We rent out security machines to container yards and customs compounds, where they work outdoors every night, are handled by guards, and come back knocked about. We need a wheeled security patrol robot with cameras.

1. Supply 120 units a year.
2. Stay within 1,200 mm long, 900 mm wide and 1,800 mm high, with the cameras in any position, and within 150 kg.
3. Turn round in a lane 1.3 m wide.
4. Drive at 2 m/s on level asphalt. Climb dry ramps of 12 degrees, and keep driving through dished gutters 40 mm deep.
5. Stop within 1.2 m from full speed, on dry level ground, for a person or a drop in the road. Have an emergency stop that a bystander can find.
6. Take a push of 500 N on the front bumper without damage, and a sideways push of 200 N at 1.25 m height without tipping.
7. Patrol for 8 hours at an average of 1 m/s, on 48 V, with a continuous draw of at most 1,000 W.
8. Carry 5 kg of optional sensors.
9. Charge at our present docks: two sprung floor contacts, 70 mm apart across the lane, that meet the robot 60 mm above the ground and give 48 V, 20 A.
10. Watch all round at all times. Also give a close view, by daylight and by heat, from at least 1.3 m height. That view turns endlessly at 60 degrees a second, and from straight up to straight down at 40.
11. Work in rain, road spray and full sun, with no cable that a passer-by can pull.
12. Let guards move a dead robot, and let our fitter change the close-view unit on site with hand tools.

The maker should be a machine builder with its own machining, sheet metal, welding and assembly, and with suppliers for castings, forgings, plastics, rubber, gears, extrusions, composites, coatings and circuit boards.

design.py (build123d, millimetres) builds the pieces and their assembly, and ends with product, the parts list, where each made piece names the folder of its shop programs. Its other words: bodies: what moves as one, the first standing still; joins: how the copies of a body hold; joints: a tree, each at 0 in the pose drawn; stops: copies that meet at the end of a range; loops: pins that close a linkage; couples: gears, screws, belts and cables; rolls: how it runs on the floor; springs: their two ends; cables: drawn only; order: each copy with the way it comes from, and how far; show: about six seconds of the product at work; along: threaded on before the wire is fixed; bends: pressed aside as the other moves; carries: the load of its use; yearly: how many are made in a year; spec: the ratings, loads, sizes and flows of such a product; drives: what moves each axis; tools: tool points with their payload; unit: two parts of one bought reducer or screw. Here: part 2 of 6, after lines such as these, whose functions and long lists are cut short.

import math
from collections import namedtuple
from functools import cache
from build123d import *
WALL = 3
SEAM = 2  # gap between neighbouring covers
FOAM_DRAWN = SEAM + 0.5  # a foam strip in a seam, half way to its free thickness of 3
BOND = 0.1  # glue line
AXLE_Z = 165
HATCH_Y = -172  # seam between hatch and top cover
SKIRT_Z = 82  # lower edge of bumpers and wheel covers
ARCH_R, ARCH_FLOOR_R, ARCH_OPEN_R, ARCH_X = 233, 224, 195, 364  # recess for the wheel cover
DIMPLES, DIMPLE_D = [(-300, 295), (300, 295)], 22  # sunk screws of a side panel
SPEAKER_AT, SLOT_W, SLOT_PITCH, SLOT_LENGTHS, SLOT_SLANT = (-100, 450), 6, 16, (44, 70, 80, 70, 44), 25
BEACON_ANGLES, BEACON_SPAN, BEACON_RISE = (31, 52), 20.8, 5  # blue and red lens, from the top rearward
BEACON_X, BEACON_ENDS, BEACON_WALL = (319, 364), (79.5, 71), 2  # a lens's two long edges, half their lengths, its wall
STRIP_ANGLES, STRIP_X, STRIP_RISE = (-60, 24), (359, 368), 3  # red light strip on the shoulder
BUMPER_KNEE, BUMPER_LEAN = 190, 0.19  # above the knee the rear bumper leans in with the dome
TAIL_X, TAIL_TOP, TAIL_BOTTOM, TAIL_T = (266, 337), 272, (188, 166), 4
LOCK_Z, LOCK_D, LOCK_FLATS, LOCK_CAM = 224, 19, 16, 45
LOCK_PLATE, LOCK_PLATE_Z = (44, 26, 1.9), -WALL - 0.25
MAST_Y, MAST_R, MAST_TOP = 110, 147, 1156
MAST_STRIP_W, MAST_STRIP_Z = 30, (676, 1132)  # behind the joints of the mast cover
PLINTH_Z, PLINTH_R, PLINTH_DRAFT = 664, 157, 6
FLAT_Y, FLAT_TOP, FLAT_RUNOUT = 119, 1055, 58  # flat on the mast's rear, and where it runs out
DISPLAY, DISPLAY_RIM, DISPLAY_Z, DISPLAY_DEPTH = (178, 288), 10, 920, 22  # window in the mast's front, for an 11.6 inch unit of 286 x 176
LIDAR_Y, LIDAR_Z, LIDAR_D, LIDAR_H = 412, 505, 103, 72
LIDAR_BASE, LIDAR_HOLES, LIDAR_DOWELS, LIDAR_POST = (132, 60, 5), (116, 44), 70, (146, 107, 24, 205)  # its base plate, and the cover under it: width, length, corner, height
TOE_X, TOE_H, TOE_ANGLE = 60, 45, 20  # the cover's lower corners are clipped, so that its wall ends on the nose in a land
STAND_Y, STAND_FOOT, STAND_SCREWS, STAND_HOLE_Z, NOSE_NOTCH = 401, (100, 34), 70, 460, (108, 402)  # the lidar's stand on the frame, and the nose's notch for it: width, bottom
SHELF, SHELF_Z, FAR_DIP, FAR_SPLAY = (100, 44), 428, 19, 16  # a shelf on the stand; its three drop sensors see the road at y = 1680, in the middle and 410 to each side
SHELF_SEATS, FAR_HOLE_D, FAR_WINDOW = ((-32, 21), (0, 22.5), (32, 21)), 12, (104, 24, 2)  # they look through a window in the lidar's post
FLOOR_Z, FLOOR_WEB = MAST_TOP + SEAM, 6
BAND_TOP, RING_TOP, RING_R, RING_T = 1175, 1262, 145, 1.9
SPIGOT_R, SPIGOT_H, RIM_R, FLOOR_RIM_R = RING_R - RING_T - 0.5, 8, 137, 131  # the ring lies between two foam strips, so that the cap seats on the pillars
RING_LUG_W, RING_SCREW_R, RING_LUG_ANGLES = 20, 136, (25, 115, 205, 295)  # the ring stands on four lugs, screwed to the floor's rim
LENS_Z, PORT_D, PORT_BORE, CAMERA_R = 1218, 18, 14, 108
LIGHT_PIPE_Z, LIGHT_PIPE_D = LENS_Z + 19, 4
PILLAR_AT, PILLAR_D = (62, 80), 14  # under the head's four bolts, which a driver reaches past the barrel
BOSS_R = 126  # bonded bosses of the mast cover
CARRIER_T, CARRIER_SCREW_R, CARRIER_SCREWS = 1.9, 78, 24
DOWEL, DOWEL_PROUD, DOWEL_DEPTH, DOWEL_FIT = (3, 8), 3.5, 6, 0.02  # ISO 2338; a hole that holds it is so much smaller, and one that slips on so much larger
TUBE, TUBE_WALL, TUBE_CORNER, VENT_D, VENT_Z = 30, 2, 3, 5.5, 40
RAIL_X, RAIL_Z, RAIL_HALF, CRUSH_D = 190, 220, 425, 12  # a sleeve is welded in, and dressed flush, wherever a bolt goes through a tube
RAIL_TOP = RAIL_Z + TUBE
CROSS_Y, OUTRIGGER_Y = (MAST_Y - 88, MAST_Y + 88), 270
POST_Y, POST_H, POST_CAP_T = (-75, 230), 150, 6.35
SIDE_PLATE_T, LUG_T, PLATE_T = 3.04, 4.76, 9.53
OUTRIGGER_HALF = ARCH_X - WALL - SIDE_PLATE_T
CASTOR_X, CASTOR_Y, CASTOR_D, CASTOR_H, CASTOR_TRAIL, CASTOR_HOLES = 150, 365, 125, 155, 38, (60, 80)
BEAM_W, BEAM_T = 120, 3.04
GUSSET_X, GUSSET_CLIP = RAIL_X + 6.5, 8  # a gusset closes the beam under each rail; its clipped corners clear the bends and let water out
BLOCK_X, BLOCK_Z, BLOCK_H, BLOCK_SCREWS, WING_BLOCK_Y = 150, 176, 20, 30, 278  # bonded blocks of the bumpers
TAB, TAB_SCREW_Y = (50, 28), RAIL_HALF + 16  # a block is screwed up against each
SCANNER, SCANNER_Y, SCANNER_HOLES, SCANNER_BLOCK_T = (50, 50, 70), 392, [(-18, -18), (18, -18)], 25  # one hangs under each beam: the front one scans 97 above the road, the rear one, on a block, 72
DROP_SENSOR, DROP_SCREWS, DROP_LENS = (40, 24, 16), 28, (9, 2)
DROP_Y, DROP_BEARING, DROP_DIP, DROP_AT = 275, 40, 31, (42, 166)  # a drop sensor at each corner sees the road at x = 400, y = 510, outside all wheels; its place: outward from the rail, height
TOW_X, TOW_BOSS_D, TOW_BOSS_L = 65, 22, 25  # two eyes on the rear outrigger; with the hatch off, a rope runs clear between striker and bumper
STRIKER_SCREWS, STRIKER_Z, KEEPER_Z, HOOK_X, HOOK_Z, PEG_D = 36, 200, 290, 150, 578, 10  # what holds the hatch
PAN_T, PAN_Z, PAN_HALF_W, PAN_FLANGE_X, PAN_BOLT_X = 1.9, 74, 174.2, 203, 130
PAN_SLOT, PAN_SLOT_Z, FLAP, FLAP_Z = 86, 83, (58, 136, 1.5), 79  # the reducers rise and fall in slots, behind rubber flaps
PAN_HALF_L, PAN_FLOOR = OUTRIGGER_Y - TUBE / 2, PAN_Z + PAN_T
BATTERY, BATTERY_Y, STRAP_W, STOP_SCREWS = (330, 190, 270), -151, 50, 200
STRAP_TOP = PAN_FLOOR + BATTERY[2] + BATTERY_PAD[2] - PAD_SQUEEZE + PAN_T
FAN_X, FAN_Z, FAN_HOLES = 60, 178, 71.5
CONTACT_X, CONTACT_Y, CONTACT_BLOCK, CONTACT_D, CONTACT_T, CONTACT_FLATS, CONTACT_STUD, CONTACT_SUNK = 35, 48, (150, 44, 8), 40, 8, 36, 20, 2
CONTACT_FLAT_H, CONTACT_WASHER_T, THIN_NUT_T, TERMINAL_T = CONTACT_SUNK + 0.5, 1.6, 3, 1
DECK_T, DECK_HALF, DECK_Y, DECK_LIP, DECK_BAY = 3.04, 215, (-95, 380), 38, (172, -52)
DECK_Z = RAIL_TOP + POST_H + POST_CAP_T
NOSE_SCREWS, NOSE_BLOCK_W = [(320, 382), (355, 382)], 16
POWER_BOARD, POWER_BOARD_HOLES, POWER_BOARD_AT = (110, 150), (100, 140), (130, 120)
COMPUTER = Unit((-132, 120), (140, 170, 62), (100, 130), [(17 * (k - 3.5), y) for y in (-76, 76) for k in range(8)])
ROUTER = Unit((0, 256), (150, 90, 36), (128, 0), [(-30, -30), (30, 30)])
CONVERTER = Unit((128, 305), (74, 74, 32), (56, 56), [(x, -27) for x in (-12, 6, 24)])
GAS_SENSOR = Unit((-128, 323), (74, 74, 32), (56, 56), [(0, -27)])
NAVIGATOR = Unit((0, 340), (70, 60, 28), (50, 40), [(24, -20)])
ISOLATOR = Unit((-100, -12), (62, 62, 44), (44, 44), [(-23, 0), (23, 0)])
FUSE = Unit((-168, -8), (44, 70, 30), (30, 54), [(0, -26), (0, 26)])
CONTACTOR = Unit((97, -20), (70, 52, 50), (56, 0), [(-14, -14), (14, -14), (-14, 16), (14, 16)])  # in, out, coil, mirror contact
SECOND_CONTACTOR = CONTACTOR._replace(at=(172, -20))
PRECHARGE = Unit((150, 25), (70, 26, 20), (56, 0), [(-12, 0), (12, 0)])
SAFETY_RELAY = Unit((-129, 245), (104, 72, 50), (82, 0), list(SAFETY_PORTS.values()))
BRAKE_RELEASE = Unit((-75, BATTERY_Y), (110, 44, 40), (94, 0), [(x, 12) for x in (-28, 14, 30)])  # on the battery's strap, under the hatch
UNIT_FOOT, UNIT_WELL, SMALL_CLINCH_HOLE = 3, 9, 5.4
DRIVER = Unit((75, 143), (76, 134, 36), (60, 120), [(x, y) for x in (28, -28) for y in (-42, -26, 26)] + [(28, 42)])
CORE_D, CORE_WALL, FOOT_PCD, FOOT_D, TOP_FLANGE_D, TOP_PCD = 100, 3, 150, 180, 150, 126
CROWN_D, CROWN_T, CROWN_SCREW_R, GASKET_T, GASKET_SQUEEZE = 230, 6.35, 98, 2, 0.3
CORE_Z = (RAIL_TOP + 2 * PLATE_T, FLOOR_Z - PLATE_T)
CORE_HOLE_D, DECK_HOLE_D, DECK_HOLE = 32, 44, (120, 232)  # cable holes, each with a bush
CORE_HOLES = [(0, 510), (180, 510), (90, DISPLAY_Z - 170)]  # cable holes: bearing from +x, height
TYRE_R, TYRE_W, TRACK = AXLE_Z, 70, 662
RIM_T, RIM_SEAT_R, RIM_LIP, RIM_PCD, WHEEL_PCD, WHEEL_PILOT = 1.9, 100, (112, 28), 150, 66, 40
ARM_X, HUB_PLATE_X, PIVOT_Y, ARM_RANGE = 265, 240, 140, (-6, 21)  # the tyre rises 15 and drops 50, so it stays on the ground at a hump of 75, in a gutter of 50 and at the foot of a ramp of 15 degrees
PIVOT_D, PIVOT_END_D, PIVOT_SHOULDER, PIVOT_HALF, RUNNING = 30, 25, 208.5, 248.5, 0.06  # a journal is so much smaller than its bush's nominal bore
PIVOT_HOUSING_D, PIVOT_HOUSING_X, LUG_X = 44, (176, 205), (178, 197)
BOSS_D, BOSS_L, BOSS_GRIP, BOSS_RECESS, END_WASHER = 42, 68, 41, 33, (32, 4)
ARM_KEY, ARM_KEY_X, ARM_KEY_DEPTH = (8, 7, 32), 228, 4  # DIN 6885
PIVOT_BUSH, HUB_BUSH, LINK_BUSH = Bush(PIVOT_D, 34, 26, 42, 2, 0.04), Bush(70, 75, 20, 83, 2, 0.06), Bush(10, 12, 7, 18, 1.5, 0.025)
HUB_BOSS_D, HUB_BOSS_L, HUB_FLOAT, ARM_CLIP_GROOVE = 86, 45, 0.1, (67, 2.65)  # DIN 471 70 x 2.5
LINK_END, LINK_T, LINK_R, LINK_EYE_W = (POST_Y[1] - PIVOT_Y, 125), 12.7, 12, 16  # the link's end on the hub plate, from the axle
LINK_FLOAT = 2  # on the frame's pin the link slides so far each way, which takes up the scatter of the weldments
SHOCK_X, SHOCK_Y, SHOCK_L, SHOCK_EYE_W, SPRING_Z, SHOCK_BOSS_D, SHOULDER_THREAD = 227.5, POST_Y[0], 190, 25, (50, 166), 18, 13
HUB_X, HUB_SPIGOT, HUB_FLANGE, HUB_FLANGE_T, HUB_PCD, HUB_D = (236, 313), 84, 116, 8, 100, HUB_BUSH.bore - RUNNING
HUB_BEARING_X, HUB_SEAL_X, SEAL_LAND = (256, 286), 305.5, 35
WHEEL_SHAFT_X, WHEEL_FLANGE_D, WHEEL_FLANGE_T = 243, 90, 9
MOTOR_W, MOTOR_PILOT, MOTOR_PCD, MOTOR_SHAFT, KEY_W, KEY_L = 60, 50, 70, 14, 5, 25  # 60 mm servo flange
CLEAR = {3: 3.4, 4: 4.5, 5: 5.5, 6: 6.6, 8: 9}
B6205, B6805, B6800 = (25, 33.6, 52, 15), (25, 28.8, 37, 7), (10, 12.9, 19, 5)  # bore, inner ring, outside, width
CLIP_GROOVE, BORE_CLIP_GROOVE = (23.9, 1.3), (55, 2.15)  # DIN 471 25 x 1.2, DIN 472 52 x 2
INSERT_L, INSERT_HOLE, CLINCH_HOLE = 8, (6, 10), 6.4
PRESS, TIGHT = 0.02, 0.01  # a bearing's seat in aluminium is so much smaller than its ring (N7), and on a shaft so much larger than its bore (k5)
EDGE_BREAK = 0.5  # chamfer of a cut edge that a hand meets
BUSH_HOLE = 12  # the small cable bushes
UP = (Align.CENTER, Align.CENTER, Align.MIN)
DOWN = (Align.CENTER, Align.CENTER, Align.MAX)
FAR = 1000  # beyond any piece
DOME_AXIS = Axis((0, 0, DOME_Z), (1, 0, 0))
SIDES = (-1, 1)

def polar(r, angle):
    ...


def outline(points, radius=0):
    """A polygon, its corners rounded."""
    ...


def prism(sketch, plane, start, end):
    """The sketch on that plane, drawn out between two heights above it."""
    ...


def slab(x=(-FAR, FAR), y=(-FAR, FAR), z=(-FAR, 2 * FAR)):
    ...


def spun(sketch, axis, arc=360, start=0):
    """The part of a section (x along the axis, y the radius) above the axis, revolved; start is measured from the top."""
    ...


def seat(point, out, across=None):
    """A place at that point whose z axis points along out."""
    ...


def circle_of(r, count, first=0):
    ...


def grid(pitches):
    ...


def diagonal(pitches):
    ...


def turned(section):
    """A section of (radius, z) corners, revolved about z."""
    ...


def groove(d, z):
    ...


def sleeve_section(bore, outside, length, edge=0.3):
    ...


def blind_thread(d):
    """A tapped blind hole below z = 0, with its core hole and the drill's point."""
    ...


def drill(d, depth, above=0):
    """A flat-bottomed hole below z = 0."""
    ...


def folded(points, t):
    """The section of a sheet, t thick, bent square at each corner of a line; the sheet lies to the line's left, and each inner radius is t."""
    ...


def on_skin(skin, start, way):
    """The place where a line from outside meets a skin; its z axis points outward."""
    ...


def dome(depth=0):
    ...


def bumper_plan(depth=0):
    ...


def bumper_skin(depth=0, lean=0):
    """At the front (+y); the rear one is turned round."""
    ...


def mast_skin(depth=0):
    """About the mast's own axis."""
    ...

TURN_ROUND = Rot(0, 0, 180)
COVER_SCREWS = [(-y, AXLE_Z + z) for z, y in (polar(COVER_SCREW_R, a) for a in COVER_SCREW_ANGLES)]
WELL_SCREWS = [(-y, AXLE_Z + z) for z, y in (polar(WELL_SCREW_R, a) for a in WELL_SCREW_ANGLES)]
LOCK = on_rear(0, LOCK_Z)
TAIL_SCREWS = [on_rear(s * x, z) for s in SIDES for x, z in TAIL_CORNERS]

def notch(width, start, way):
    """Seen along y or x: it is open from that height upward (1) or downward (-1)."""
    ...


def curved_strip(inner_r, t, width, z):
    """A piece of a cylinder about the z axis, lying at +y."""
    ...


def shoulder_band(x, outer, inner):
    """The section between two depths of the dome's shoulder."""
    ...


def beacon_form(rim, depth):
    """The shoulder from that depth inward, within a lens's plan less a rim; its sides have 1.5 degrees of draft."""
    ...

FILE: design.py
def beacon_hollow():
    """Room for the lamps"""
    hollow = beacon_form(0.8 * BEACON_WALL, BEACON_WALL - BEACON_RISE)
    roof = [face for face in hollow.faces() if face.normal_at().Z > 0.2]
    edges = [edge for face in roof for edge in face.edges()]
    return hollow.solid().fillet(0.8, [edge for edge in edges if edges.count(edge) == 1])


def make_beacon_lens():
    with BuildPart() as lens:
        add(beacon_form(0, -BEACON_RISE))
        add(beacon_hollow(), mode=Mode.SUBTRACT)
        add(dome(-BOND), mode=Mode.SUBTRACT)
    return lens.part


def make_beacon_tape():
    with BuildPart() as tape:
        add(spun(shoulder_band((BEACON_X[0] + 12, BEACON_X[0] + 21), -2, -BOND), DOME_AXIS, BEACON_SPAN - 4, 2 - BEACON_SPAN / 2))
    return tape.part


def make_light_strip():
    span = STRIP_ANGLES[1] - STRIP_ANGLES[0]
    with BuildPart() as strip:
        add(spun(shoulder_band(STRIP_X, -STRIP_RISE, -BOND), DOME_AXIS, span, -span / 2))
    return strip.part


@cache
def make_right_tail_lens():
    window = outline([(TAIL_X[0], TAIL_BOTTOM[0]), (TAIL_X[1], TAIL_BOTTOM[1]), (TAIL_X[1], TAIL_TOP), (TAIL_X[0], TAIL_TOP)])
    with BuildPart() as lens:
        add(prism(window, Plane.XZ, 300, FAR))
        add(TURN_ROUND * bumper_skin(-TAIL_T, BUMPER_LEAN), mode=Mode.INTERSECT)
        add(TURN_ROUND * bumper_skin(-BOND, BUMPER_LEAN), mode=Mode.SUBTRACT)
        with Locations(TAIL_SCREWS[4:]):
            add(drill(CLEAR[3], 1, TAIL_T + 2), mode=Mode.SUBTRACT)
    return lens.part


def make_left_tail_lens():
    return mirror(make_right_tail_lens(), Plane.YZ)


MAST_SEAM = 0.09  # half the glue line


def mast_half(y):
    with BuildPart() as half:
        add(mast_skin())
        add(slab(y=y, z=(PLINTH_Z + SEAM, MAST_TOP)), mode=Mode.INTERSECT)
        add(mast_skin(WALL), mode=Mode.SUBTRACT)
    return half.part


def make_mast_rear():
    return mast_half((-FAR, -MAST_SEAM))


MAST_STRIP_R = MAST_R - 2 * WALL - BOND


def make_mast_strip():
    """Bonded behind a joint of the two halves, at +y"""
    with BuildPart() as strip:
        add(curved_strip(MAST_STRIP_R, WALL, MAST_STRIP_W, MAST_STRIP_Z))
    return strip.part


def mast_foam(z):
    """It shuts the seam at one end of the mast cover, which squeezes it from 3 to 2"""
    with BuildPart() as foam:
        add(mast_skin(0.3))
        add(slab(z=(z, z + FOAM_DRAWN)), mode=Mode.INTERSECT)
        add(mast_skin(WALL), mode=Mode.SUBTRACT)
    return foam.part


def make_plinth_foam():
    return mast_foam(PLINTH_Z)


def make_mast_foam():
    return mast_foam(MAST_TOP)


@cache
def display_window():
    with BuildSketch() as window:
        with Locations((0, DISPLAY_Z)):
            RectangleRounded(*DISPLAY, 6)
    return window.sketch


def make_mast_front():
    with BuildPart() as half:
        add(mast_half((MAST_SEAM, FAR)))
        add(prism(display_window(), Plane.XZ, -200, -100), mode=Mode.SUBTRACT)
    return half.part


# ---------------------------------------------------------------- blocks that are bonded inside the covers
# Each is bonded with its cover held in place on the robot, so that the glue takes up the scatter of the formed shells and the welded frame.
def insert_hole():
    return drill(*INSERT_HOLE)


def make_mast_boss():
    with BuildPart() as boss:
        with Locations((BOSS_R + 6, 0)):
            Box(30, 36, BLOCK_H, align=DOWN)
        Cylinder(MAST_R - WALL - BOND, 100, mode=Mode.INTERSECT)
        with Locations((BOSS_R, 0)):
            add(insert_hole(), mode=Mode.SUBTRACT)
    return boss.part


def make_bumper_block():
    """Between the castor beam and the bumper's middle face."""
    with BuildPart() as block:
        add(slab(x=(BLOCK_X - 25, BLOCK_X + 25), y=(RAIL_HALF, FAR), z=(-BLOCK_H / 2, BLOCK_H / 2)))
        add(prism(bumper_plan(WALL + BOND), Plane.XY, -50, 50), mode=Mode.INTERSECT)
        with Locations([(BLOCK_X + s * BLOCK_SCREWS / 2, TAB_SCREW_Y) for s in SIDES]):
            Hole(CLEAR[5] / 2)
    return block.part


def make_wing_block():
    """Between a side plate and the bumper's end."""
    with BuildPart() as block:
        add(slab(x=(ARCH_X - WALL, FAR), y=(WING_BLOCK_Y - 25, WING_BLOCK_Y + 25), z=(-BLOCK_H / 2, BLOCK_H / 2)))
        add(prism(bumper_plan(WALL + BOND), Plane.XY, -50, 50), mode=Mode.INTERSECT)
        with Locations(seat((ARCH_X - WALL, WING_BLOCK_Y, 0), (-1, 0, 0))):
            add(insert_hole(), mode=Mode.SUBTRACT)
    return block.part


@cache
def make_right_nose_block():
    (y0, z), (y1, _) = NOSE_SCREWS
    with BuildPart() as block:
        add(prism(outline([(y0 - 12, z - 12), (500, z - 12), (500, z + 80), (y1 - 5, z + 80), (y0 - 12, z + 12)], 4), Plane.YZ, DECK_HALF, DECK_HALF + NOSE_BLOCK_W))
        add(dome(WALL + BOND), mode=Mode.INTERSECT)
        with Locations([seat((DECK_HALF, y, z), (-1, 0, 0)) for y, z in NOSE_SCREWS]):
            add(drill(CLEAR[5], NOSE_BLOCK_W), mode=Mode.SUBTRACT)
    return block.part


def make_left_nose_block():
    return mirror(make_right_nose_block(), Plane.YZ)


def peg(x, y, z, length):
    """A peg that points forward, with a lead-in."""
    return seat((x, y, z), (0, 1, 0)) * turned([(0, 0), (PEG_D / 2, 0), (PEG_D / 2, length - 3), (PEG_D / 2 - 2, length), (0, length)])


@cache
def make_right_hook():
    with BuildPart() as hook:
        add(slab(x=(HOOK_X - 20, HOOK_X + 20), y=(HATCH_Y - 45, HATCH_Y - 3), z=(HOOK_Z - 12, FAR)))
        add(dome(WALL + BOND), mode=Mode.INTERSECT)
        add(peg(HOOK_X, HATCH_Y - 3, HOOK_Z, 24))
    return hook.part


def make_left_hook():
    return mirror(make_right_hook(), Plane.YZ)


@cache
def make_right_socket():
    with BuildPart() as socket:
        add(slab(x=(HOOK_X - 20, HOOK_X + 20), y=(HATCH_Y - 3, HATCH_Y + 32), z=(HOOK_Z - 12, FAR)))
        add(dome(WALL + BOND), mode=Mode.INTERSECT)
        with Locations(seat((HOOK_X, HATCH_Y - 3, HOOK_Z), (0, -1, 0))):
            CounterSinkHole(PEG_D / 2 + 0.2, PEG_D / 2 + 1.2, 26)
    return socket.part


def make_left_socket():
    return mirror(make_right_socket(), Plane.YZ)


def make_keeper():
    """Its lip hangs in front of the lock's cam, which climbs a ramp and draws the hatch onto its foam; its peg rests in the striker."""
    lip = outline([(-14, -31), (14, -31), (14, -24.4), (8, -22.3), (-8, -22.3), (-14, -24.4)])
    with BuildPart() as keeper:
        add(slab(x=(-25, 25), y=(-FAR, -RAIL_HALF - BEAM_T - 2), z=(KEEPER_Z - 12, KEEPER_Z + 30)))
        add(dome(WALL + BOND), mode=Mode.INTERSECT)
        add(LOCK * prism(lip, Plane.XZ, -LOCK_CAM - 20, 14 - LOCK_CAM))
        add(peg(0, -RAIL_HALF - BEAM_T - 2, KEEPER_Z, 16))
    return keeper.part


def make_lock_plate():
    """Bonded behind the bumper; its double-D hole keeps the lock's barrel from turning"""
    with BuildSketch() as double_d:
        Circle(LOCK_D / 2 + 0.1)
        Rectangle(LOCK_FLATS + 0.2, 2 * LOCK_D, mode=Mode.INTERSECT)
    with BuildPart() as plate:
        with BuildSketch():
            RectangleRounded(*LOCK_PLATE[:2], 3)
            add(double_d.sketch, mode=Mode.SUBTRACT)
        extrude(amount=LOCK_PLATE[2])
    return plate.part


LIDAR_SCREWS, LIDAR_PINS, LIDAR_LEAD = grid(LIDAR_HOLES), [(s * LIDAR_DOWELS / 2, 0) for s in SIDES], (0, STAND_Y - LIDAR_Y)


def lidar_post_skin(depth=0):
    width, length, corner, high = LIDAR_POST
    with BuildPart() as skin:
        for drop in (0, high):
            grown = drop * math.tan(math.radians(1.5)) - depth
            with BuildSketch(Plane((0, LIDAR_Y, LIDAR_Z - depth - drop))):
                RectangleRounded(width + 2 * grown, length + 2 * grown, corner + grown)
        loft(ruled=True)
        fillet(skin.edges().group_by(Axis.Z)[-1], 1.5)
    return skin.part


SHELF_TOP = Pos(0, STAND_Y + TUBE / 2, SHELF_Z) * Rot(-FAR_DIP, 0, 0) * Pos(0, BEAM_T * math.tan(math.radians(FAR_DIP)))
SHELF_SENSORS = [Pos(x, y) * Rot(0, 0, 90 - s * FAR_SPLAY) for s, (x, y) in zip((-1, 0, 1), SHELF_SEATS)]
DROP_HOLES = [(s * DROP_SCREWS / 2, 0) for s in SIDES]
DROP_EYE = seat((DROP_SENSOR[0] / 2, 0, DROP_SENSOR[2] / 2), (1, 0, 0))  # a sensor's beam runs along its z axis
FAR_EYES = [Plane(SHELF_TOP * place * DROP_EYE) for place in SHELF_SENSORS]
FAR_HOLES = [on_skin(lidar_post_skin(), eye.origin + 50 * eye.z_dir, -eye.z_dir) for eye in FAR_EYES]


def lidar_post_toes():
    """What is clipped off the two lower corners."""
    foot, knee = LIDAR_Z - LIDAR_POST[3], TOE_X + TOE_H * math.tan(math.radians(TOE_ANGLE))
    corners = [(TOE_X, 0), (FAR, 0), (FAR, foot + TOE_H), (knee, foot + TOE_H), (TOE_X, foot)]
    return [prism(outline([(s * x, z) for x, z in corners]), Plane.XZ, -FAR, 0) for s in SIDES]


def lidar_post_moulding():
    with BuildPart() as post:
        add(lidar_post_skin())
        add(lidar_post_skin(WALL), mode=Mode.SUBTRACT)
        for places, d in (([LIDAR_LEAD], 18), (LIDAR_SCREWS, 8.4), (LIDAR_PINS, 5)):
            with Locations([(x, LIDAR_Y + y, LIDAR_Z) for x, y in places]):
                add(drill(d, WALL), mode=Mode.SUBTRACT)
        add(dome(-BOND), mode=Mode.SUBTRACT)
        add(lidar_post_toes(), mode=Mode.SUBTRACT)
    return post.part


def make_lidar_post():
    """It only covers the stand and the nose's notch, bedded on sealant that doesn't harden; the lidar's screws bear on sleeves in it"""
    with BuildPart() as post:
        add(lidar_post_moulding())
        with Locations(FAR_HOLES):
            add(drill(FAR_HOLE_D, WALL + 1, 1), mode=Mode.SUBTRACT)
    return post.part


def make_drop_window():
    with BuildPart() as window:
        with BuildSketch():
            RectangleRounded(*FAR_WINDOW[:2], 6)
        extrude(amount=FAR_WINDOW[2])
    return window.part


# ---------------------------------------------------------------- welded frame
def square_tube(length, holes=()):
    """Along z from 0; holes: (z, direction, diameter) through both walls."""
    with BuildPart() as tube:
        with BuildSketch():
            RectangleRounded(TUBE, TUBE, TUBE_CORNER)
            RectangleRounded(TUBE - 2 * TUBE_WALL, TUBE - 2 * TUBE_WALL, TUBE_CORNER - TUBE_WALL, mode=Mode.SUBTRACT)
        extrude(amount=length)
        for z, way, d in holes:
            add(seat((0, 0, z), way) * drill(d, TUBE, TUBE), mode=Mode.SUBTRACT)
    return tube.part


def make_rail():
    return square_tube(2 * RAIL_HALF, [(RAIL_HALF + BATTERY_Y, (0, 1, 0), CRUSH_D)])


def make_cross_tube():
    return square_tube(2 * RAIL_X - TUBE, [(VENT_Z, (1, 0, 0), VENT_D)])


def make_outrigger():
    return square_tube(2 * OUTRIGGER_HALF, [(VENT_Z, (0, 1, 0), VENT_D), *((OUTRIGGER_HALF + s * PAN_BOLT_X, (1, 0, 0), CRUSH_D) for s in SIDES)])


def crush_sleeve_section():
    """The welds lie in its chamfers, and are dressed flush."""
    bore, r, weld = CLEAR[6] / 2, CRUSH_D / 2 - 0.05, 1.5
    return [(bore + 0.3, 0), (r - weld, 0), (r, weld), (r, TUBE - weld), (r - weld, TUBE), (bore + 0.3, TUBE), (bore, TUBE - 0.3), (bore, 0.3)]


def make_crush_sleeve():
    with BuildPart() as sleeve:
        add(turned(crush_sleeve_section()))
    return sleeve.part


def make_rear_post():
    return square_tube(POST_H, [(AXLE_Z + SHOCK_L - RAIL_TOP, (1, 0, 0), SHOCK_BOSS_D)])


def make_front_post():
    return square_tube(POST_H, [(AXLE_Z + LINK_END[1] - RAIL_TOP, (1, 0, 0), SHOCK_BOSS_D)])


def make_post_cap():
    with BuildPart() as cap:
        with BuildSketch():
            RectangleRounded(TUBE, TUBE, TUBE_CORNER)
            Circle(6 / 2, mode=Mode.SUBTRACT)
        extrude(amount=POST_CAP_T)
    return cap.part


SHOCK_BOSS_L, LINK_BOSS_L = (HUB_PLATE_X - eye - RAIL_X + TUBE / 2 + 3 for eye in (SHOCK_EYE_W, LINK_EYE_W + LINK_FLOAT))
LINK_PIN_L = LINK_EYE_W + 2 * LINK_FLOAT


def post_boss_section(length, d=SHOCK_BOSS_D):
    r = d / 2 - 0.05
    return [(0, -length), (r - 0.5, -length), (r, 0.5 - length), (r, -0.5), (r - 0.5, 0), (0, 0)]


def post_boss(length, d=SHOCK_BOSS_D):
    with BuildPart() as boss:
        add(turned(post_boss_section(length, d)))
        add(blind_thread(8), mode=Mode.SUBTRACT)
    return boss.part


def make_shock_boss():
    return post_boss(SHOCK_BOSS_L)


def make_link_boss():
    return post_boss(LINK_BOSS_L)


def make_tow_boss():
    return post_boss(TOW_BOSS_L, TOW_BOSS_D)


DROP_SEAT = Pos(*DROP_AT) * Rot(0, 0, -DROP_DIP)


def make_drop_bracket():
    """Flat, with x outward and y the height; its top edge is welded under a rail."""
    lower = [tuple((DROP_SEAT * Pos(x * DROP_SENSOR[0] / 2, y * DROP_SENSOR[1] / 2)).position)[:2] for x, y in ((-1, -1), (1, -1), (1, 1))]
    with BuildPart() as bracket:
        with BuildSketch() as sketch:
            add(outline([(TUBE / 2, RAIL_Z), (-TUBE / 2, RAIL_Z), *lower]))
            fillet([v for v in sketch.vertices() if v.Y < RAIL_Z - 1], 3)
            with Locations(DROP_SEAT), Locations(DROP_HOLES):
                Circle(4 / 2, mode=Mode.SUBTRACT)
        extrude(amount=BEAM_T)
    return bracket.part


def make_drop_shelf():
    """Its edge at y = 0 is welded to the lidar's stand."""
    with BuildPart() as shelf:
        with BuildSketch() as sketch:
            Rectangle(*SHELF, align=(Align.CENTER, Align.MIN))
            fillet(sketch.vertices().group_by(Axis.Y)[-1], 10)
            with Locations(SHELF_SENSORS), Locations(DROP_HOLES):
                Circle(4 / 2, mode=Mode.SUBTRACT)
        extrude(amount=BEAM_T)
    return shelf.part


def make_scanner_block():
    """It brings the rear scanner's plane under the bumper's edge."""
    with BuildPart() as spacer:
        Box(*SCANNER[:2], SCANNER_BLOCK_T, align=UP)
        with Locations(SCANNER_HOLES):
            Hole(CLEAR[4] / 2)
    return spacer.part


def make_castor_beam():
    """About the castors' line, its underside at z = 0; +y looks toward the bumper. Front and rear are alike."""
    half, high = BEAM_W / 2, RAIL_Z - CASTOR_H
    with BuildPart() as beam:
        add(prism(folded([(-half, high), (-half, 0), (half, 0), (half, high)], BEAM_T), Plane.YZ, -RAIL_X - TUBE / 2, RAIL_X + TUBE / 2))
        with Locations([(s * CASTOR_X + x, y) for s in SIDES for x, y in grid(CASTOR_HOLES)] + [(s * STAND_SCREWS / 2, STAND_Y - CASTOR_Y) for s in SIDES]):
            Hole(CLEAR[8] / 2)
        with Locations([(x, SCANNER_Y - CASTOR_Y + y) for x, y in SCANNER_HOLES]):
            Hole(CLEAR[4] / 2)
        with Locations([seat((s * STRIKER_SCREWS / 2, half, STRIKER_Z - CASTOR_H), (0, 1, 0)) for s in SIDES]):
            add(drill(CLINCH_HOLE, 5), mode=Mode.SUBTRACT)
    return beam.part


def make_beam_gusset():
    """Its edge at y = 0 stands in a castor beam; it is welded from outside to the beam's web and flanges, and under a rail."""
    with BuildPart() as gusset:
        with BuildSketch() as sketch:
            Rectangle(BEAM_W - 2 * BEAM_T, RAIL_Z - CASTOR_H - BEAM_T, align=(Align.CENTER, Align.MIN))
            chamfer(sketch.vertices().group_by(Axis.Y)[0], GUSSET_CLIP)
        extrude(amount=BEAM_T)
    return gusset.part


def make_bumper_tab():
    """Its edge at y = 0 is welded to a castor beam."""
    with BuildPart() as tab:
        with BuildSketch() as sketch:
            Rectangle(*TAB, align=(Align.CENTER, Align.MIN))
            fillet(sketch.vertices().group_by(Axis.Y)[-1], 4)
            with Locations([(s * BLOCK_SCREWS / 2, TAB_SCREW_Y - RAIL_HALF) for s in SIDES]):
                Circle(5 / 2, mode=Mode.SUBTRACT)
        extrude(amount=LUG_T)
    return tab.part


STAND_Z = (CASTOR_H + BEAM_T + PLATE_T, LIDAR_Z - WALL - POST_CAP_T)


def make_lidar_stand():
    with BuildPart() as stand:
        add(square_tube(STAND_Z[1] - STAND_Z[0]))
        with Locations(seat((0, -TUBE / 2, STAND_HOLE_Z - STAND_Z[0]), (0, -1, 0))):
            add(drill(BUSH_HOLE, 5), mode=Mode.SUBTRACT)
    return stand.part


def make_lidar_foot():
    with BuildPart() as foot:
        with BuildSketch():
            RectangleRounded(*STAND_FOOT, 4)
            Circle(10 / 2, mode=Mode.SUBTRACT)  # vent for the welding
            with Locations([(s * STAND_SCREWS / 2, 0) for s in SIDES]):
                Circle(8 / 2, mode=Mode.SUBTRACT)
        extrude(amount=PLATE_T)
    return foot.part


def make_lidar_plate():
    with BuildPart() as plate:
        with BuildSketch():
            RectangleRounded(*LIDAR_BASE[:2], 6)
            for places, d in (([LIDAR_LEAD], 18), (LIDAR_SCREWS, 5), (LIDAR_PINS, 4 - DOWEL_FIT)):
                with Locations(places):
                    Circle(d / 2, mode=Mode.SUBTRACT)
        extrude(amount=POST_CAP_T)
    return plate.part


def make_foot_plate():
    with BuildPart() as plate:
        with BuildSketch():
            RectangleRounded(FOOT_D + 6, CROSS_Y[1] - CROSS_Y[0] + 14, 12)
            Circle(CORE_D / 2 - 5, mode=Mode.SUBTRACT)
            with Locations(circle_of(FOOT_PCD / 2, 6)):
                Circle(8 / 2, mode=Mode.SUBTRACT)
        extrude(amount=PLATE_T)
    return plate.part


def make_pivot_lug():
    top, r = RAIL_Z - AXLE_Z, PIVOT_HOUSING_D / 2 + 8
    with BuildPart() as lug:
        with BuildSketch():
            with BuildLine():
                Polyline((-r, 0), (-r - 12, top), (r + 12, top), (r, 0))
                ThreePointArc((r, 0), (0, -r), (-r, 0))
            make_face()
            Circle(PIVOT_HOUSING_D / 2 + 0.15, mode=Mode.SUBTRACT)
        extrude(amount=LUG_T, dir=(0, 0, 1))
    return lug.part


def pivot_housing_section():
    return sleeve_section(PIVOT_BUSH.outside, PIVOT_HOUSING_D, PIVOT_HOUSING_X[1] - PIVOT_HOUSING_X[0], 0.5)


def make_pivot_housing():
    """The two are welded in on one mandrel, and then bored in line and faced."""
    with BuildPart() as housing:
        add(turned(pivot_housing_section()))
    return housing.part


SPEAKER_HOLES = (63, 63)


def make_side_plate():
    """Behind a side panel (y, z): it carries panel, wheel cover, wheel well, loudspeaker and the bumpers' ends."""
    (reach, high), low = DIMPLES[1], BLOCK_Z - 18
    with BuildPart() as plate:
        with BuildSketch() as sketch:
            with Locations((0, AXLE_Z)):
                Circle(ARCH_FLOOR_R + 4)
            add(outline([(-reach, low), (reach, low), (reach + 16, high + 16), (-reach - 16, high + 16)], 12))
            with Locations((SPEAKER_AT[0], SPEAKER_AT[1] - 30)):
                RectangleRounded(90, 150, 12)
            with Locations((0, AXLE_Z)):
                Circle(ARCH_OPEN_R, mode=Mode.SUBTRACT)
            with Locations((0, SKIRT_Z + 6)):
                Rectangle(FAR, FAR, align=(Align.CENTER, Align.MAX), mode=Mode.SUBTRACT)
            with Locations(SPEAKER_AT):
                Circle(35, mode=Mode.SUBTRACT)
                with Locations(grid(SPEAKER_HOLES)):
                    Circle(3 / 2, mode=Mode.SUBTRACT)
            with Locations(DIMPLES + COVER_SCREWS):
                Circle(CLINCH_HOLE / 2, mode=Mode.SUBTRACT)
            with Locations([(s * WING_BLOCK_Y, BLOCK_Z) for s in SIDES]):
                Circle(CLEAR[5] / 2, mode=Mode.SUBTRACT)
            with Locations([(s * (OUTRIGGER_Y - 8), RAIL_Z - 2) for s in SIDES]):
                Circle(20, mode=Mode.SUBTRACT)
            with Locations(WELL_SCREWS):
                Circle(CLEAR[4] / 2, mode=Mode.SUBTRACT)
            with Locations((SHOCK_Y, AXLE_Z + SHOCK_L), (POST_Y[1], AXLE_Z + LINK_END[1])):
                Circle(10 / 2, mode=Mode.SUBTRACT)  # for the driver
        extrude(amount=SIDE_PLATE_T)
    return plate.part


def make_striker():
    rise = KEEPER_Z - STRIKER_Z
    with BuildPart() as striker:
        with BuildSketch():
            add(outline([(-30, -12), (30, -12), (30, 14), (16, rise + 16), (-16, rise + 16), (-30, 14)], 5))
            with Locations([(s * STRIKER_SCREWS / 2, 0) for s in SIDES]):
                Circle(CLEAR[5] / 2, mode=Mode.SUBTRACT)
            with Locations((0, rise)):
                Circle(PEG_D / 2 + 0.2, mode=Mode.SUBTRACT)
        extrude(amount=BEAM_T)
    return striker.part


# ---------------------------------------------------------------- trays
STOP_Y = BATTERY_Y + BATTERY[1] / 2
PAN_HOLES = [(s * DRIVER.at[0] + x, DRIVER.at[1] + y) for s in SIDES for x, y in diagonal(DRIVER.holes)]
CONTACT_BLOCK_SCREWS = [(s * (CONTACT_BLOCK[0] / 2 - 9), CONTACT_Y) for s in SIDES]
BATTERY_STOP_SCREWS = [(s * STOP_SCREWS / 2, STOP_Y + 14) for s in SIDES]


def make_belly_pan():
    """A tub: its end walls are bolted to the outriggers, and its side walls to the rails beside the battery. Seam sealer shuts its corners."""
    top, under, w, relief = RAIL_TOP + TUBE - 2, RAIL_Z - PAN_T, PAN_HALF_W, 2 * PAN_T + 0.7
    with BuildPart() as pan:
        add(prism(folded([(-PAN_FLANGE_X, under), (-w, under), (-w, PAN_Z), (w, PAN_Z), (w, under), (PAN_FLANGE_X, under)], PAN_T), Plane.XZ, relief - PAN_HALF_L, PAN_HALF_L - relief))
        add(slab(y=(0, FAR), z=(under - PAN_T - 0.5, FAR)), mode=Mode.SUBTRACT)
        add(prism(notch(PAN_SLOT, PAN_SLOT_Z, 1), Plane.YZ, -FAR, FAR), mode=Mode.SUBTRACT)
        add(prism(Pos(PIVOT_Y, 0) * notch(PIVOT_D + 4, AXLE_Z - PIVOT_D / 2 - 2, 1), Plane.YZ, -FAR, FAR), mode=Mode.SUBTRACT)
        add(prism(folded([(-PAN_HALF_L, top), (-PAN_HALF_L, PAN_Z), (PAN_HALF_L, PAN_Z), (PAN_HALF_L, top)], PAN_T), Plane.YZ, relief - w, w - relief))
        with Locations([(s * RAIL_X, BATTERY_Y, RAIL_Z) for s in SIDES]):
            add(drill(CLEAR[6], 3), mode=Mode.SUBTRACT)
        with Locations([(x, y, PAN_FLOOR) for x, y in PAN_HOLES + CONTACT_BLOCK_SCREWS]):
            add(drill(CLEAR[4], 3), mode=Mode.SUBTRACT)
        with Locations([(x, y, PAN_FLOOR) for x, y in BATTERY_STOP_SCREWS]):
            add(drill(CLEAR[6], 3), mode=Mode.SUBTRACT)
        with Locations([(s * CONTACT_X, CONTACT_Y, PAN_FLOOR) for s in SIDES]):
            add(drill(28, 3), mode=Mode.SUBTRACT)
        with Locations([(x, y, PAN_FLOOR) for x, y in grid((290, 440))]):
            add(drill(8, 3), mode=Mode.SUBTRACT)  # drains
        with Locations([seat((s * PAN_BOLT_X, e * PAN_HALF_L, RAIL_TOP + TUBE / 2), (0, e, 0)) for s in SIDES for e in SIDES]):
            add(drill(CLEAR[6], 3), mode=Mode.SUBTRACT)
        with Locations([seat((s * FAN_X, PAN_HALF_L, FAN_Z), (0, 1, 0), (1, 0, 0)) for s in SIDES]):
            add(drill(76, 3), mode=Mode.SUBTRACT)
            with Locations(grid((FAN_HOLES, FAN_HOLES))):
                add(drill(CLEAR[4], 3), mode=Mode.SUBTRACT)
    return pan.part


def make_splash_flap():
    """Half of the rubber curtain round a reducer, from the slot's middle outward."""
    with BuildPart() as flap:
        with BuildSketch():
            with Locations((0.2, FLAP_Z - AXLE_Z)):
                Rectangle(*FLAP[:2], align=Align.MIN)
            Circle(MOTOR_W / 2, mode=Mode.SUBTRACT)
        extrude(amount=FLAP[2])
    return flap.part


RELEASE_SCREWS = [(BRAKE_RELEASE.at[0] + x, BATTERY_Y + y) for x, y in diagonal(BRAKE_RELEASE.holes)]


def make_battery_strap():
    """Its bolts draw it down on two rubber pads."""
    half, top, foot = BATTERY[0] / 2 + 3, STRAP_TOP - PAN_T - RAIL_TOP, RAIL_X + TUBE / 2
    with BuildPart() as strap:
        add(prism(folded([(-foot, 0), (-half, 0), (-half, top), (half, top), (half, 0), (foot, 0)], PAN_T), Plane.XZ, -STRAP_W / 2, STRAP_W / 2))
        with Locations([(s * RAIL_X, 0, PAN_T) for s in SIDES]):
            add(drill(CLEAR[6], 3), mode=Mode.SUBTRACT)
        with Locations([(x, 0, top + PAN_T) for x, _ in RELEASE_SCREWS]):
            add(drill(SMALL_CLINCH_HOLE, 3), mode=Mode.SUBTRACT)
    return strap.part


def make_battery_stop():
    with BuildPart() as stop:
        add(prism(folded([(0, 30), (0, 0), (23, 0)], PAN_T), Plane.YZ, -STOP_SCREWS / 2 - 15, STOP_SCREWS / 2 + 15))
        with Locations([(x, y - STOP_Y, PAN_T) for x, y in BATTERY_STOP_SCREWS]):
            add(drill(CLEAR[6], 3), mode=Mode.SUBTRACT)
    return stop.part


def make_contact_block():
    with BuildPart() as block:
        with BuildSketch():
            RectangleRounded(*CONTACT_BLOCK[:2], 6)
            with Locations([(x, 0) for x, _ in CONTACT_BLOCK_SCREWS]):
                Circle(4 / 2, mode=Mode.SUBTRACT)
            with Locations([(s * CONTACT_X, 0) for s in SIDES]):
                Circle(CLEAR[6] / 2, mode=Mode.SUBTRACT)
        extrude(amount=CONTACT_BLOCK[2])
        with Locations([(s * CONTACT_X, 0) for s in SIDES]):
            Box(CONTACT_FLATS + 0.2, CONTACT_BLOCK[1], CONTACT_SUNK, align=UP, mode=Mode.SUBTRACT)  # they hold the contacts by their flats
    return block.part


def charging_contact_section():
    r = CONTACT_D / 2
    return [(0, -CONTACT_T), (r - 3, -CONTACT_T), (r, 3 - CONTACT_T), (r, 0), (3, 0), (3, CONTACT_STUD - 0.7), (2.3, CONTACT_STUD), (0, CONTACT_STUD)]


def make_charging_contact():
    """Head and M6 stud are one piece; the terminal lies between two brass nuts on the stud, so that no contact pressure passes through the block."""
    with BuildPart() as contact:
        add(turned(charging_contact_section()))
        with Locations([(s * (CONTACT_FLATS / 2 + 5), 0) for s in SIDES]):
            Box(10, CONTACT_D, CONTACT_FLAT_H, align=DOWN, mode=Mode.SUBTRACT)
    return contact.part


DECK_UNITS = [COMPUTER, ROUTER, GAS_SENSOR, CONVERTER, NAVIGATOR, ISOLATOR, FUSE, CONTACTOR, SECOND_CONTACTOR, PRECHARGE, SAFETY_RELAY]

DECK_UNIT_SCREWS = [(x + dx, y + dy) for (x, y), _, pitches, _ in DECK_UNITS for dx, dy in diagonal(pitches)]
POWER_BOARD_POSTS = [(POWER_BOARD_AT[0] + x, POWER_BOARD_AT[1] + y) for x, y in grid(POWER_BOARD_HOLES)]
POSTS = [(s * RAIL_X, y) for y in POST_Y for s in SIDES]


def make_deck():
    half, slot = DECK_HALF - DECK_T, CORE_D / 2 + 5
    with BuildPart() as deck:
        add(prism(folded([(-half, -DECK_LIP), (-half, 0), (half, 0), (half, -DECK_LIP)], DECK_T), Plane.XZ, -DECK_Y[1], -DECK_Y[0]))
        with BuildSketch():
            add(outline([(-DECK_BAY[0], -200), (DECK_BAY[0], -200), DECK_BAY, (slot, DECK_BAY[1]), (slot, MAST_Y), (-slot, MAST_Y), (-slot, DECK_BAY[1]), (-DECK_BAY[0], DECK_BAY[1])]))
            with Locations((0, MAST_Y)):
                Circle(slot)
            for places, d in ((POSTS, CLEAR[6]), (DECK_UNIT_SCREWS, SMALL_CLINCH_HOLE), (POWER_BOARD_POSTS, 3), ([DECK_HOLE], DECK_HOLE_D)):
                with Locations(places):
                    Circle(d / 2)
        extrude(amount=DECK_T, mode=Mode.SUBTRACT)
        with Locations([seat((s * DECK_HALF, y, z - DECK_Z), (s, 0, 0)) for s in SIDES for y, z in NOSE_SCREWS]):
            add(drill(CLINCH_HOLE, 4), mode=Mode.SUBTRACT)
    return deck.part


# ---------------------------------------------------------------- wheel drive; turned pieces lie with z as the distance from the robot's middle
def lever(big, end, small):
    """A disc about the origin, joined by tangents to a smaller one at that end."""
    reach = math.hypot(*end)
    turn = math.degrees(math.acos((big - small) / reach))
    (a, b), (c, d) = polar(big, turn), polar(small, turn)
    with BuildSketch() as sketch:
        with BuildLine():
            ThreePointArc((a, b), (-big, 0), (a, -b))
            Line((a, -b), (reach + c, -d))
            ThreePointArc((reach + c, -d), (reach + small, 0), (reach + c, d))
            Line((reach + c, d), (a, b))
        make_face()
    return sketch.sketch.rotate(Axis.Z, math.degrees(math.atan2(end[1], end[0])))


def make_swing_arm():
    """Flat, about the axle, with x forward."""
    with BuildPart() as arm:
        with BuildSketch():
            add(lever(HUB_BOSS_D / 2 + 10, (PIVOT_Y, 0), BOSS_D / 2 + 10))
            Circle(HUB_BOSS_D / 2 + 0.15, mode=Mode.SUBTRACT)
            with Locations((PIVOT_Y, 0)):
                Circle(BOSS_D / 2 + 0.15, mode=Mode.SUBTRACT)
        extrude(amount=PLATE_T)
    return arm.part


def make_hub_plate():
    """Flat, about the axle, with x forward and y up: it holds the hub, with one ear for the shock and one for the torque link."""
    big = HUB_FLANGE / 2 + 2
    with BuildPart() as plate:
        with BuildSketch():
            add([lever(big, (SHOCK_Y, 0), 15), lever(big - 20, LINK_END, 14)])
            Circle(HUB_SPIGOT / 2 + 0.2, mode=Mode.SUBTRACT)
            for places, d in (([(SHOCK_Y, 0), LINK_END], 8), (circle_of(HUB_PCD / 2, 6, 30), 6)):
                with Locations(places):
                    Circle(d / 2, mode=Mode.SUBTRACT)
        extrude(amount=PLATE_T)
    return plate.part


def make_torque_link():
    with BuildPart() as link:
        with BuildSketch():
            with Locations((PIVOT_Y / 2, 0)):
                SlotCenterToCenter(PIVOT_Y, 2 * LINK_R + 2)
            with Locations((0, 0), (PIVOT_Y, 0)):
                Circle(LINK_BUSH.outside / 2, mode=Mode.SUBTRACT)
        extrude(amount=LINK_T)
    return link.part


def arm_boss_section():
    bore, r, recess = PIVOT_END_D / 2, BOSS_D / 2, BOSS_RECESS / 2
    return [(bore + 0.6, 0), (r - 0.5, 0), (r, 0.5), (r, BOSS_L - 0.5), (r - 0.5, BOSS_L), (recess + 0.5, BOSS_L), (recess, BOSS_L - 0.5), (recess, BOSS_GRIP), (bore, BOSS_GRIP), (bore, 0.6)]


ARM_KEYWAY_TO = PIVOT_END_D / 2 + 3.3


def make_arm_boss():
    """The welding jig sets its keyway in line with the arm."""
    with BuildPart() as boss:
        add(turned(arm_boss_section()))
        add(slab(x=(0, ARM_KEYWAY_TO), y=(-ARM_KEY[0] / 2, ARM_KEY[0] / 2), z=(0, BOSS_GRIP)), mode=Mode.SUBTRACT)  # DIN 6885
    return boss.part


def hub_boss_section():
    return sleeve_section(HUB_BUSH.outside, HUB_BOSS_D, HUB_BOSS_L, 0.5)


def make_hub_boss():
    with BuildPart() as boss:
        add(turned(hub_boss_section()))
    return boss.part


def pivot_shaft_section():
    r, end = (PIVOT_D - RUNNING) / 2, (PIVOT_END_D - 0.03) / 2
    half = [(r, PIVOT_SHOULDER - 0.3), (r - 0.3, PIVOT_SHOULDER), (end, PIVOT_SHOULDER), (end, PIVOT_HALF - 1), (end - 1, PIVOT_HALF), (0, PIVOT_HALF)]
    return [(x, -z) for x, z in half[::-1]] + half


def make_arm_key():  # DIN 6885 A
    width, high, length = ARM_KEY
    with BuildPart() as key:
        with BuildSketch(Plane.YZ.offset(PIVOT_END_D / 2 - ARM_KEY_DEPTH)):
            SlotOverall(length, width, rotation=90)
        extrude(amount=high)
    return key.part


def make_pivot_shaft():
    """It ties the two swing arms together."""
    with BuildPart() as shaft:
        add(turned(pivot_shaft_section()))
        with Locations([(0, 0, s * ARM_KEY_X) for s in SIDES]):
            add(make_arm_key(), mode=Mode.SUBTRACT)
        with Locations([seat((0, 0, s * PIVOT_HALF), (0, 0, s)) for s in SIDES]):
            add(blind_thread(8), mode=Mode.SUBTRACT)
    return shaft.part


HUB_CLIP_X = HUB_BEARING_X[1] + B6205[3]
HUB_FLANGE_X = (HUB_PLATE_X + PLATE_T, HUB_PLATE_X + PLATE_T + HUB_FLANGE_T)
HUB_BOSS_X = HUB_FLANGE_X[1] + HUB_FLOAT + HUB_BUSH.flange_t
ARM_CLIP_X = HUB_BOSS_X + HUB_BOSS_L + HUB_BUSH.flange_t + HUB_FLOAT


def hub_section():
    (a, b), (f, g), bore, pilot = HUB_X, HUB_FLANGE_X, (B6205[2] - PRESS) / 2, MOTOR_PILOT / 2
    return [(pilot + 0.5, a), (HUB_SPIGOT / 2 - 1, a), (HUB_SPIGOT / 2, a + 1), (HUB_SPIGOT / 2, f), (HUB_FLANGE / 2, f), (HUB_FLANGE / 2, g), (HUB_D / 2, g), (HUB_D / 2, b - 1), (HUB_D / 2 - 1, b),
            (bore + 0.5, b), (bore, b - 0.5), (bore, HUB_BEARING_X[0]), (22, HUB_BEARING_X[0]), (22, a + 4), (pilot, a + 4), (pilot, a + 0.5)]


def make_hub_housing():
    with BuildPart() as hub:
        add(turned(hub_section()))
        add(groove(ARM_CLIP_GROOVE[0], (ARM_CLIP_X, ARM_CLIP_X + ARM_CLIP_GROOVE[1])), mode=Mode.SUBTRACT)
        with Locations((0, 0, HUB_CLIP_X)):
            Cylinder(BORE_CLIP_GROOVE[0] / 2, BORE_CLIP_GROOVE[1], align=UP, mode=Mode.SUBTRACT)
        with Locations([(x, y, HUB_FLANGE_X[1]) for x, y in circle_of(HUB_PCD / 2, 6, 30)]):
            add(drill(CLEAR[6], HUB_FLANGE_T), mode=Mode.SUBTRACT)
        with Locations([seat((x, y, HUB_X[0]), (0, 0, -1)) for x, y in circle_of(MOTOR_PCD / 2, 4, 45)]):
            add(blind_thread(5), mode=Mode.SUBTRACT)
    return hub.part


RIM_X = TRACK / 2 - RIM_T


def wheel_shaft_section():
    a, r, bore, back = WHEEL_SHAFT_X, (B6205[0] + TIGHT) / 2, MOTOR_SHAFT / 2, RIM_X - WHEEL_FLANGE_T
    return [(bore + 0.5, a), (r - 0.8, a), (r, a + 0.8), (r, HUB_CLIP_X), (15.5, HUB_CLIP_X), (15.5, HUB_CLIP_X + 1), (SEAL_LAND / 2, HUB_SEAL_X - 0.5), (SEAL_LAND / 2, back), (WHEEL_FLANGE_D / 2, back), (WHEEL_FLANGE_D / 2, RIM_X),
            (WHEEL_PILOT / 2, RIM_X), (WHEEL_PILOT / 2, RIM_X + 7), (WHEEL_PILOT / 2 - 1, RIM_X + 8), (bore, RIM_X + 8), (bore, a + 0.5)]


def clip_groove(z):
    """For a DIN 471 circlip that bears on a face at z, from below."""
    return groove(CLIP_GROOVE[0], (z - CLIP_GROOVE[1], z))


KEYWAY_TO = MOTOR_SHAFT / 2 + 2.3


def make_wheel_shaft():
    with BuildPart() as shaft:
        add(turned(wheel_shaft_section()))
        add(clip_groove(HUB_BEARING_X[0]), mode=Mode.SUBTRACT)
        add(slab(x=(0, KEYWAY_TO), y=(-KEY_W / 2, KEY_W / 2)), mode=Mode.SUBTRACT)  # DIN 6885
        with Locations([(x, y, RIM_X) for x, y in circle_of(WHEEL_PCD / 2, 6)]):
            add(drill(8, WHEEL_FLANGE_T), mode=Mode.SUBTRACT)
    return shaft.part


BEARING_GAP = HUB_BEARING_X[1] - HUB_BEARING_X[0] - B6205[3]


def inner_spacer_section():
    return sleeve_section(B6205[0] + 0.2, 32, BEARING_GAP)


def outer_spacer_section():
    return sleeve_section(45, B6205[2] - 0.2, BEARING_GAP)


def make_inner_spacer():
    with BuildPart() as spacer:
        add(turned(inner_spacer_section()))
    return spacer.part


def make_outer_spacer():
    with BuildPart() as spacer:
        add(turned(outer_spacer_section()))
    return spacer.part


def rim_line():
    """The inside of a rim half (radius, z), from its disc out to the lip."""
    with BuildLine() as line:
        FilletPolyline((0, RIM_T), (RIM_SEAT_R - RIM_T - 2, RIM_T), (RIM_SEAT_R - RIM_T, RIM_LIP[1] - 4), RIM_LIP, radius=6)
    return line.wire()


@cache
def rim_form():
    return revolve(Plane.XZ * Face(offset(rim_line(), RIM_T, side=Side.RIGHT, mode=Mode.PRIVATE).wire()), Axis.Z, mode=Mode.PRIVATE)


RIM_HOLES = [(circle_of(WHEEL_PCD / 2, 6), CLEAR[8]), (circle_of(RIM_PCD / 2, 6, 30), CLEAR[6])]


def make_rim_half():
    with BuildPart() as rim:
        add(rim_form())
        for places, d in (([(0, 0)], WHEEL_PILOT + 0.3), *RIM_HOLES):
            with Locations(places):
                Hole(d / 2)
    return rim.part


# ---------------------------------------------------------------- mast core and camera ring; all about the mast's axis
def make_core_tube():
    with BuildPart() as tube:
        with BuildSketch(Plane.XY.offset(CORE_Z[0])):
            Circle(CORE_D / 2)
            Circle(CORE_D / 2 - CORE_WALL, mode=Mode.SUBTRACT)
        extrude(amount=CORE_Z[1] - CORE_Z[0])
        with Locations([seat((*polar(CORE_D / 2, a), z), (*polar(1, a), 0)) for a, z in CORE_HOLES]):
            add(drill(CORE_HOLE_D, 12, 1), mode=Mode.SUBTRACT)
    return tube.part


def flange(outside, bore, t, holes, d):
    with BuildPart() as disc:
        with BuildSketch():
            Circle(outside / 2)
            Circle(bore / 2, mode=Mode.SUBTRACT)
            with Locations(holes):
                Circle(d / 2, mode=Mode.SUBTRACT)
        extrude(amount=t)
    return disc.part


def make_foot_flange():
    return flange(FOOT_D, CORE_D - 10, PLATE_T, circle_of(FOOT_PCD / 2, 6), CLEAR[8])


def make_crown_plate():
    return flange(CROWN_D, CORE_D + 0.4, CROWN_T, circle_of(CROWN_SCREW_R, 6), 5)


def make_crown_gasket():
    return flange(CROWN_D, TOP_FLANGE_D + 6, GASKET_T, circle_of(CROWN_SCREW_R, 6), CLEAR[5])


def make_top_flange():
    return flange(TOP_FLANGE_D, CORE_D - 10, PLATE_T, circle_of(TOP_PCD / 2, 4, 45), 6)


def make_clamp_ring():
    """It clamps the top cover to the crown plate, and its edge centres the mast cover"""
    with BuildPart() as ring:
        add(flange(2 * (MAST_R - WALL - 0.5), TOP_FLANGE_D + 6, CROWN_T, circle_of(CROWN_SCREW_R, 6), CLEAR[5]))
        add(slab(y=(-FAR, WALL + 0.5 - FLAT_Y)), mode=Mode.SUBTRACT)
    return ring.part


FLOOR_TOP = FLOOR_Z + FLOOR_WEB
PILLARS_XY = grid([2 * c for c in PILLAR_AT])
CARRIER_HOLES = [(CARRIER_SCREW_R, s * CARRIER_SCREWS / 2) for s in SIDES]
CARRIER_THREADS = [tuple(Vector(hole).rotate(Axis.Z, a))[:2] for a in (0, 90, 180, 270) for hole in CARRIER_HOLES]
BOSS_ANGLES = (45, 135, 225, 315)
RIM_TOP, RING_SCREWS = BAND_TOP + SPIGOT_H, [polar(RING_SCREW_R, a) for a in RING_LUG_ANGLES]


def ring_floor_section():
    top = RIM_TOP
    return [(CORE_D / 2 - 5, FLOOR_Z), (MAST_R - 1, FLOOR_Z), (MAST_R, FLOOR_Z + 1), (MAST_R, BAND_TOP - 1), (MAST_R - 1, BAND_TOP), (SPIGOT_R, BAND_TOP), (SPIGOT_R, top - 1), (SPIGOT_R - 1, top), (FLOOR_RIM_R, top), (FLOOR_RIM_R, FLOOR_TOP), (CORE_D / 2 - 5, FLOOR_TOP)]


FLOOR_HOLES = [(circle_of(TOP_PCD / 2, 4, 45) + PILLARS_XY, CLEAR[6]), ([polar(BOSS_R, a) for a in BOSS_ANGLES], CLEAR[5])]


def make_ring_floor():
    with BuildPart() as floor:
        add(turned(ring_floor_section()))
        for places, d in (*FLOOR_HOLES, (CARRIER_THREADS, 4)):
            with Locations([(x, y, FLOOR_TOP) for x, y in places]):
                add(drill(d, FLOOR_WEB), mode=Mode.SUBTRACT)
        with Locations([(x, y, RIM_TOP) for x, y in RING_SCREWS]):
            add(blind_thread(4), mode=Mode.SUBTRACT)
    return floor.part


RING_START, RING_FOOT, RING_EDGE = 45, BAND_TOP + SEAM, RING_TOP - SEAM  # the seam is welded and dressed


def make_camera_ring():
    section = Plane.XZ * outline([(RING_R - RING_T, RING_FOOT), (RING_R, RING_FOOT), (RING_R, RING_EDGE), (RING_R - RING_T, RING_EDGE)])
    with BuildPart() as ring:
        revolve(section.rotate(Axis.Z, RING_START), Axis.Z)
        chamfer(ring.edges().group_by(SortBy.LENGTH)[-1], EDGE_BREAK)
        for z, d in ((LENS_Z, PORT_D), (LIGHT_PIPE_Z, LIGHT_PIPE_D)):
            with Locations([seat((x, y, z), (x, y, 0)) for x, y in circle_of(RING_R, 4)]):
                add(drill(d, 5, 1), mode=Mode.SUBTRACT)
    return ring.part


def make_ring_lug():
    """At +x; welded into the ring from above, in a jig that sets it to the ports"""
    with BuildPart() as lug:
        with BuildSketch():
            with Locations((RING_SCREW_R + 3, 0)):
                RectangleRounded(RING_LUG_W, RING_LUG_W, 3)
            Circle(RING_R - RING_T, mode=Mode.INTERSECT)
            with Locations((RING_SCREW_R, 0)):
                Circle(CLEAR[4] / 2, mode=Mode.SUBTRACT)
        extrude(amount=BEAM_T)
    return lug.part
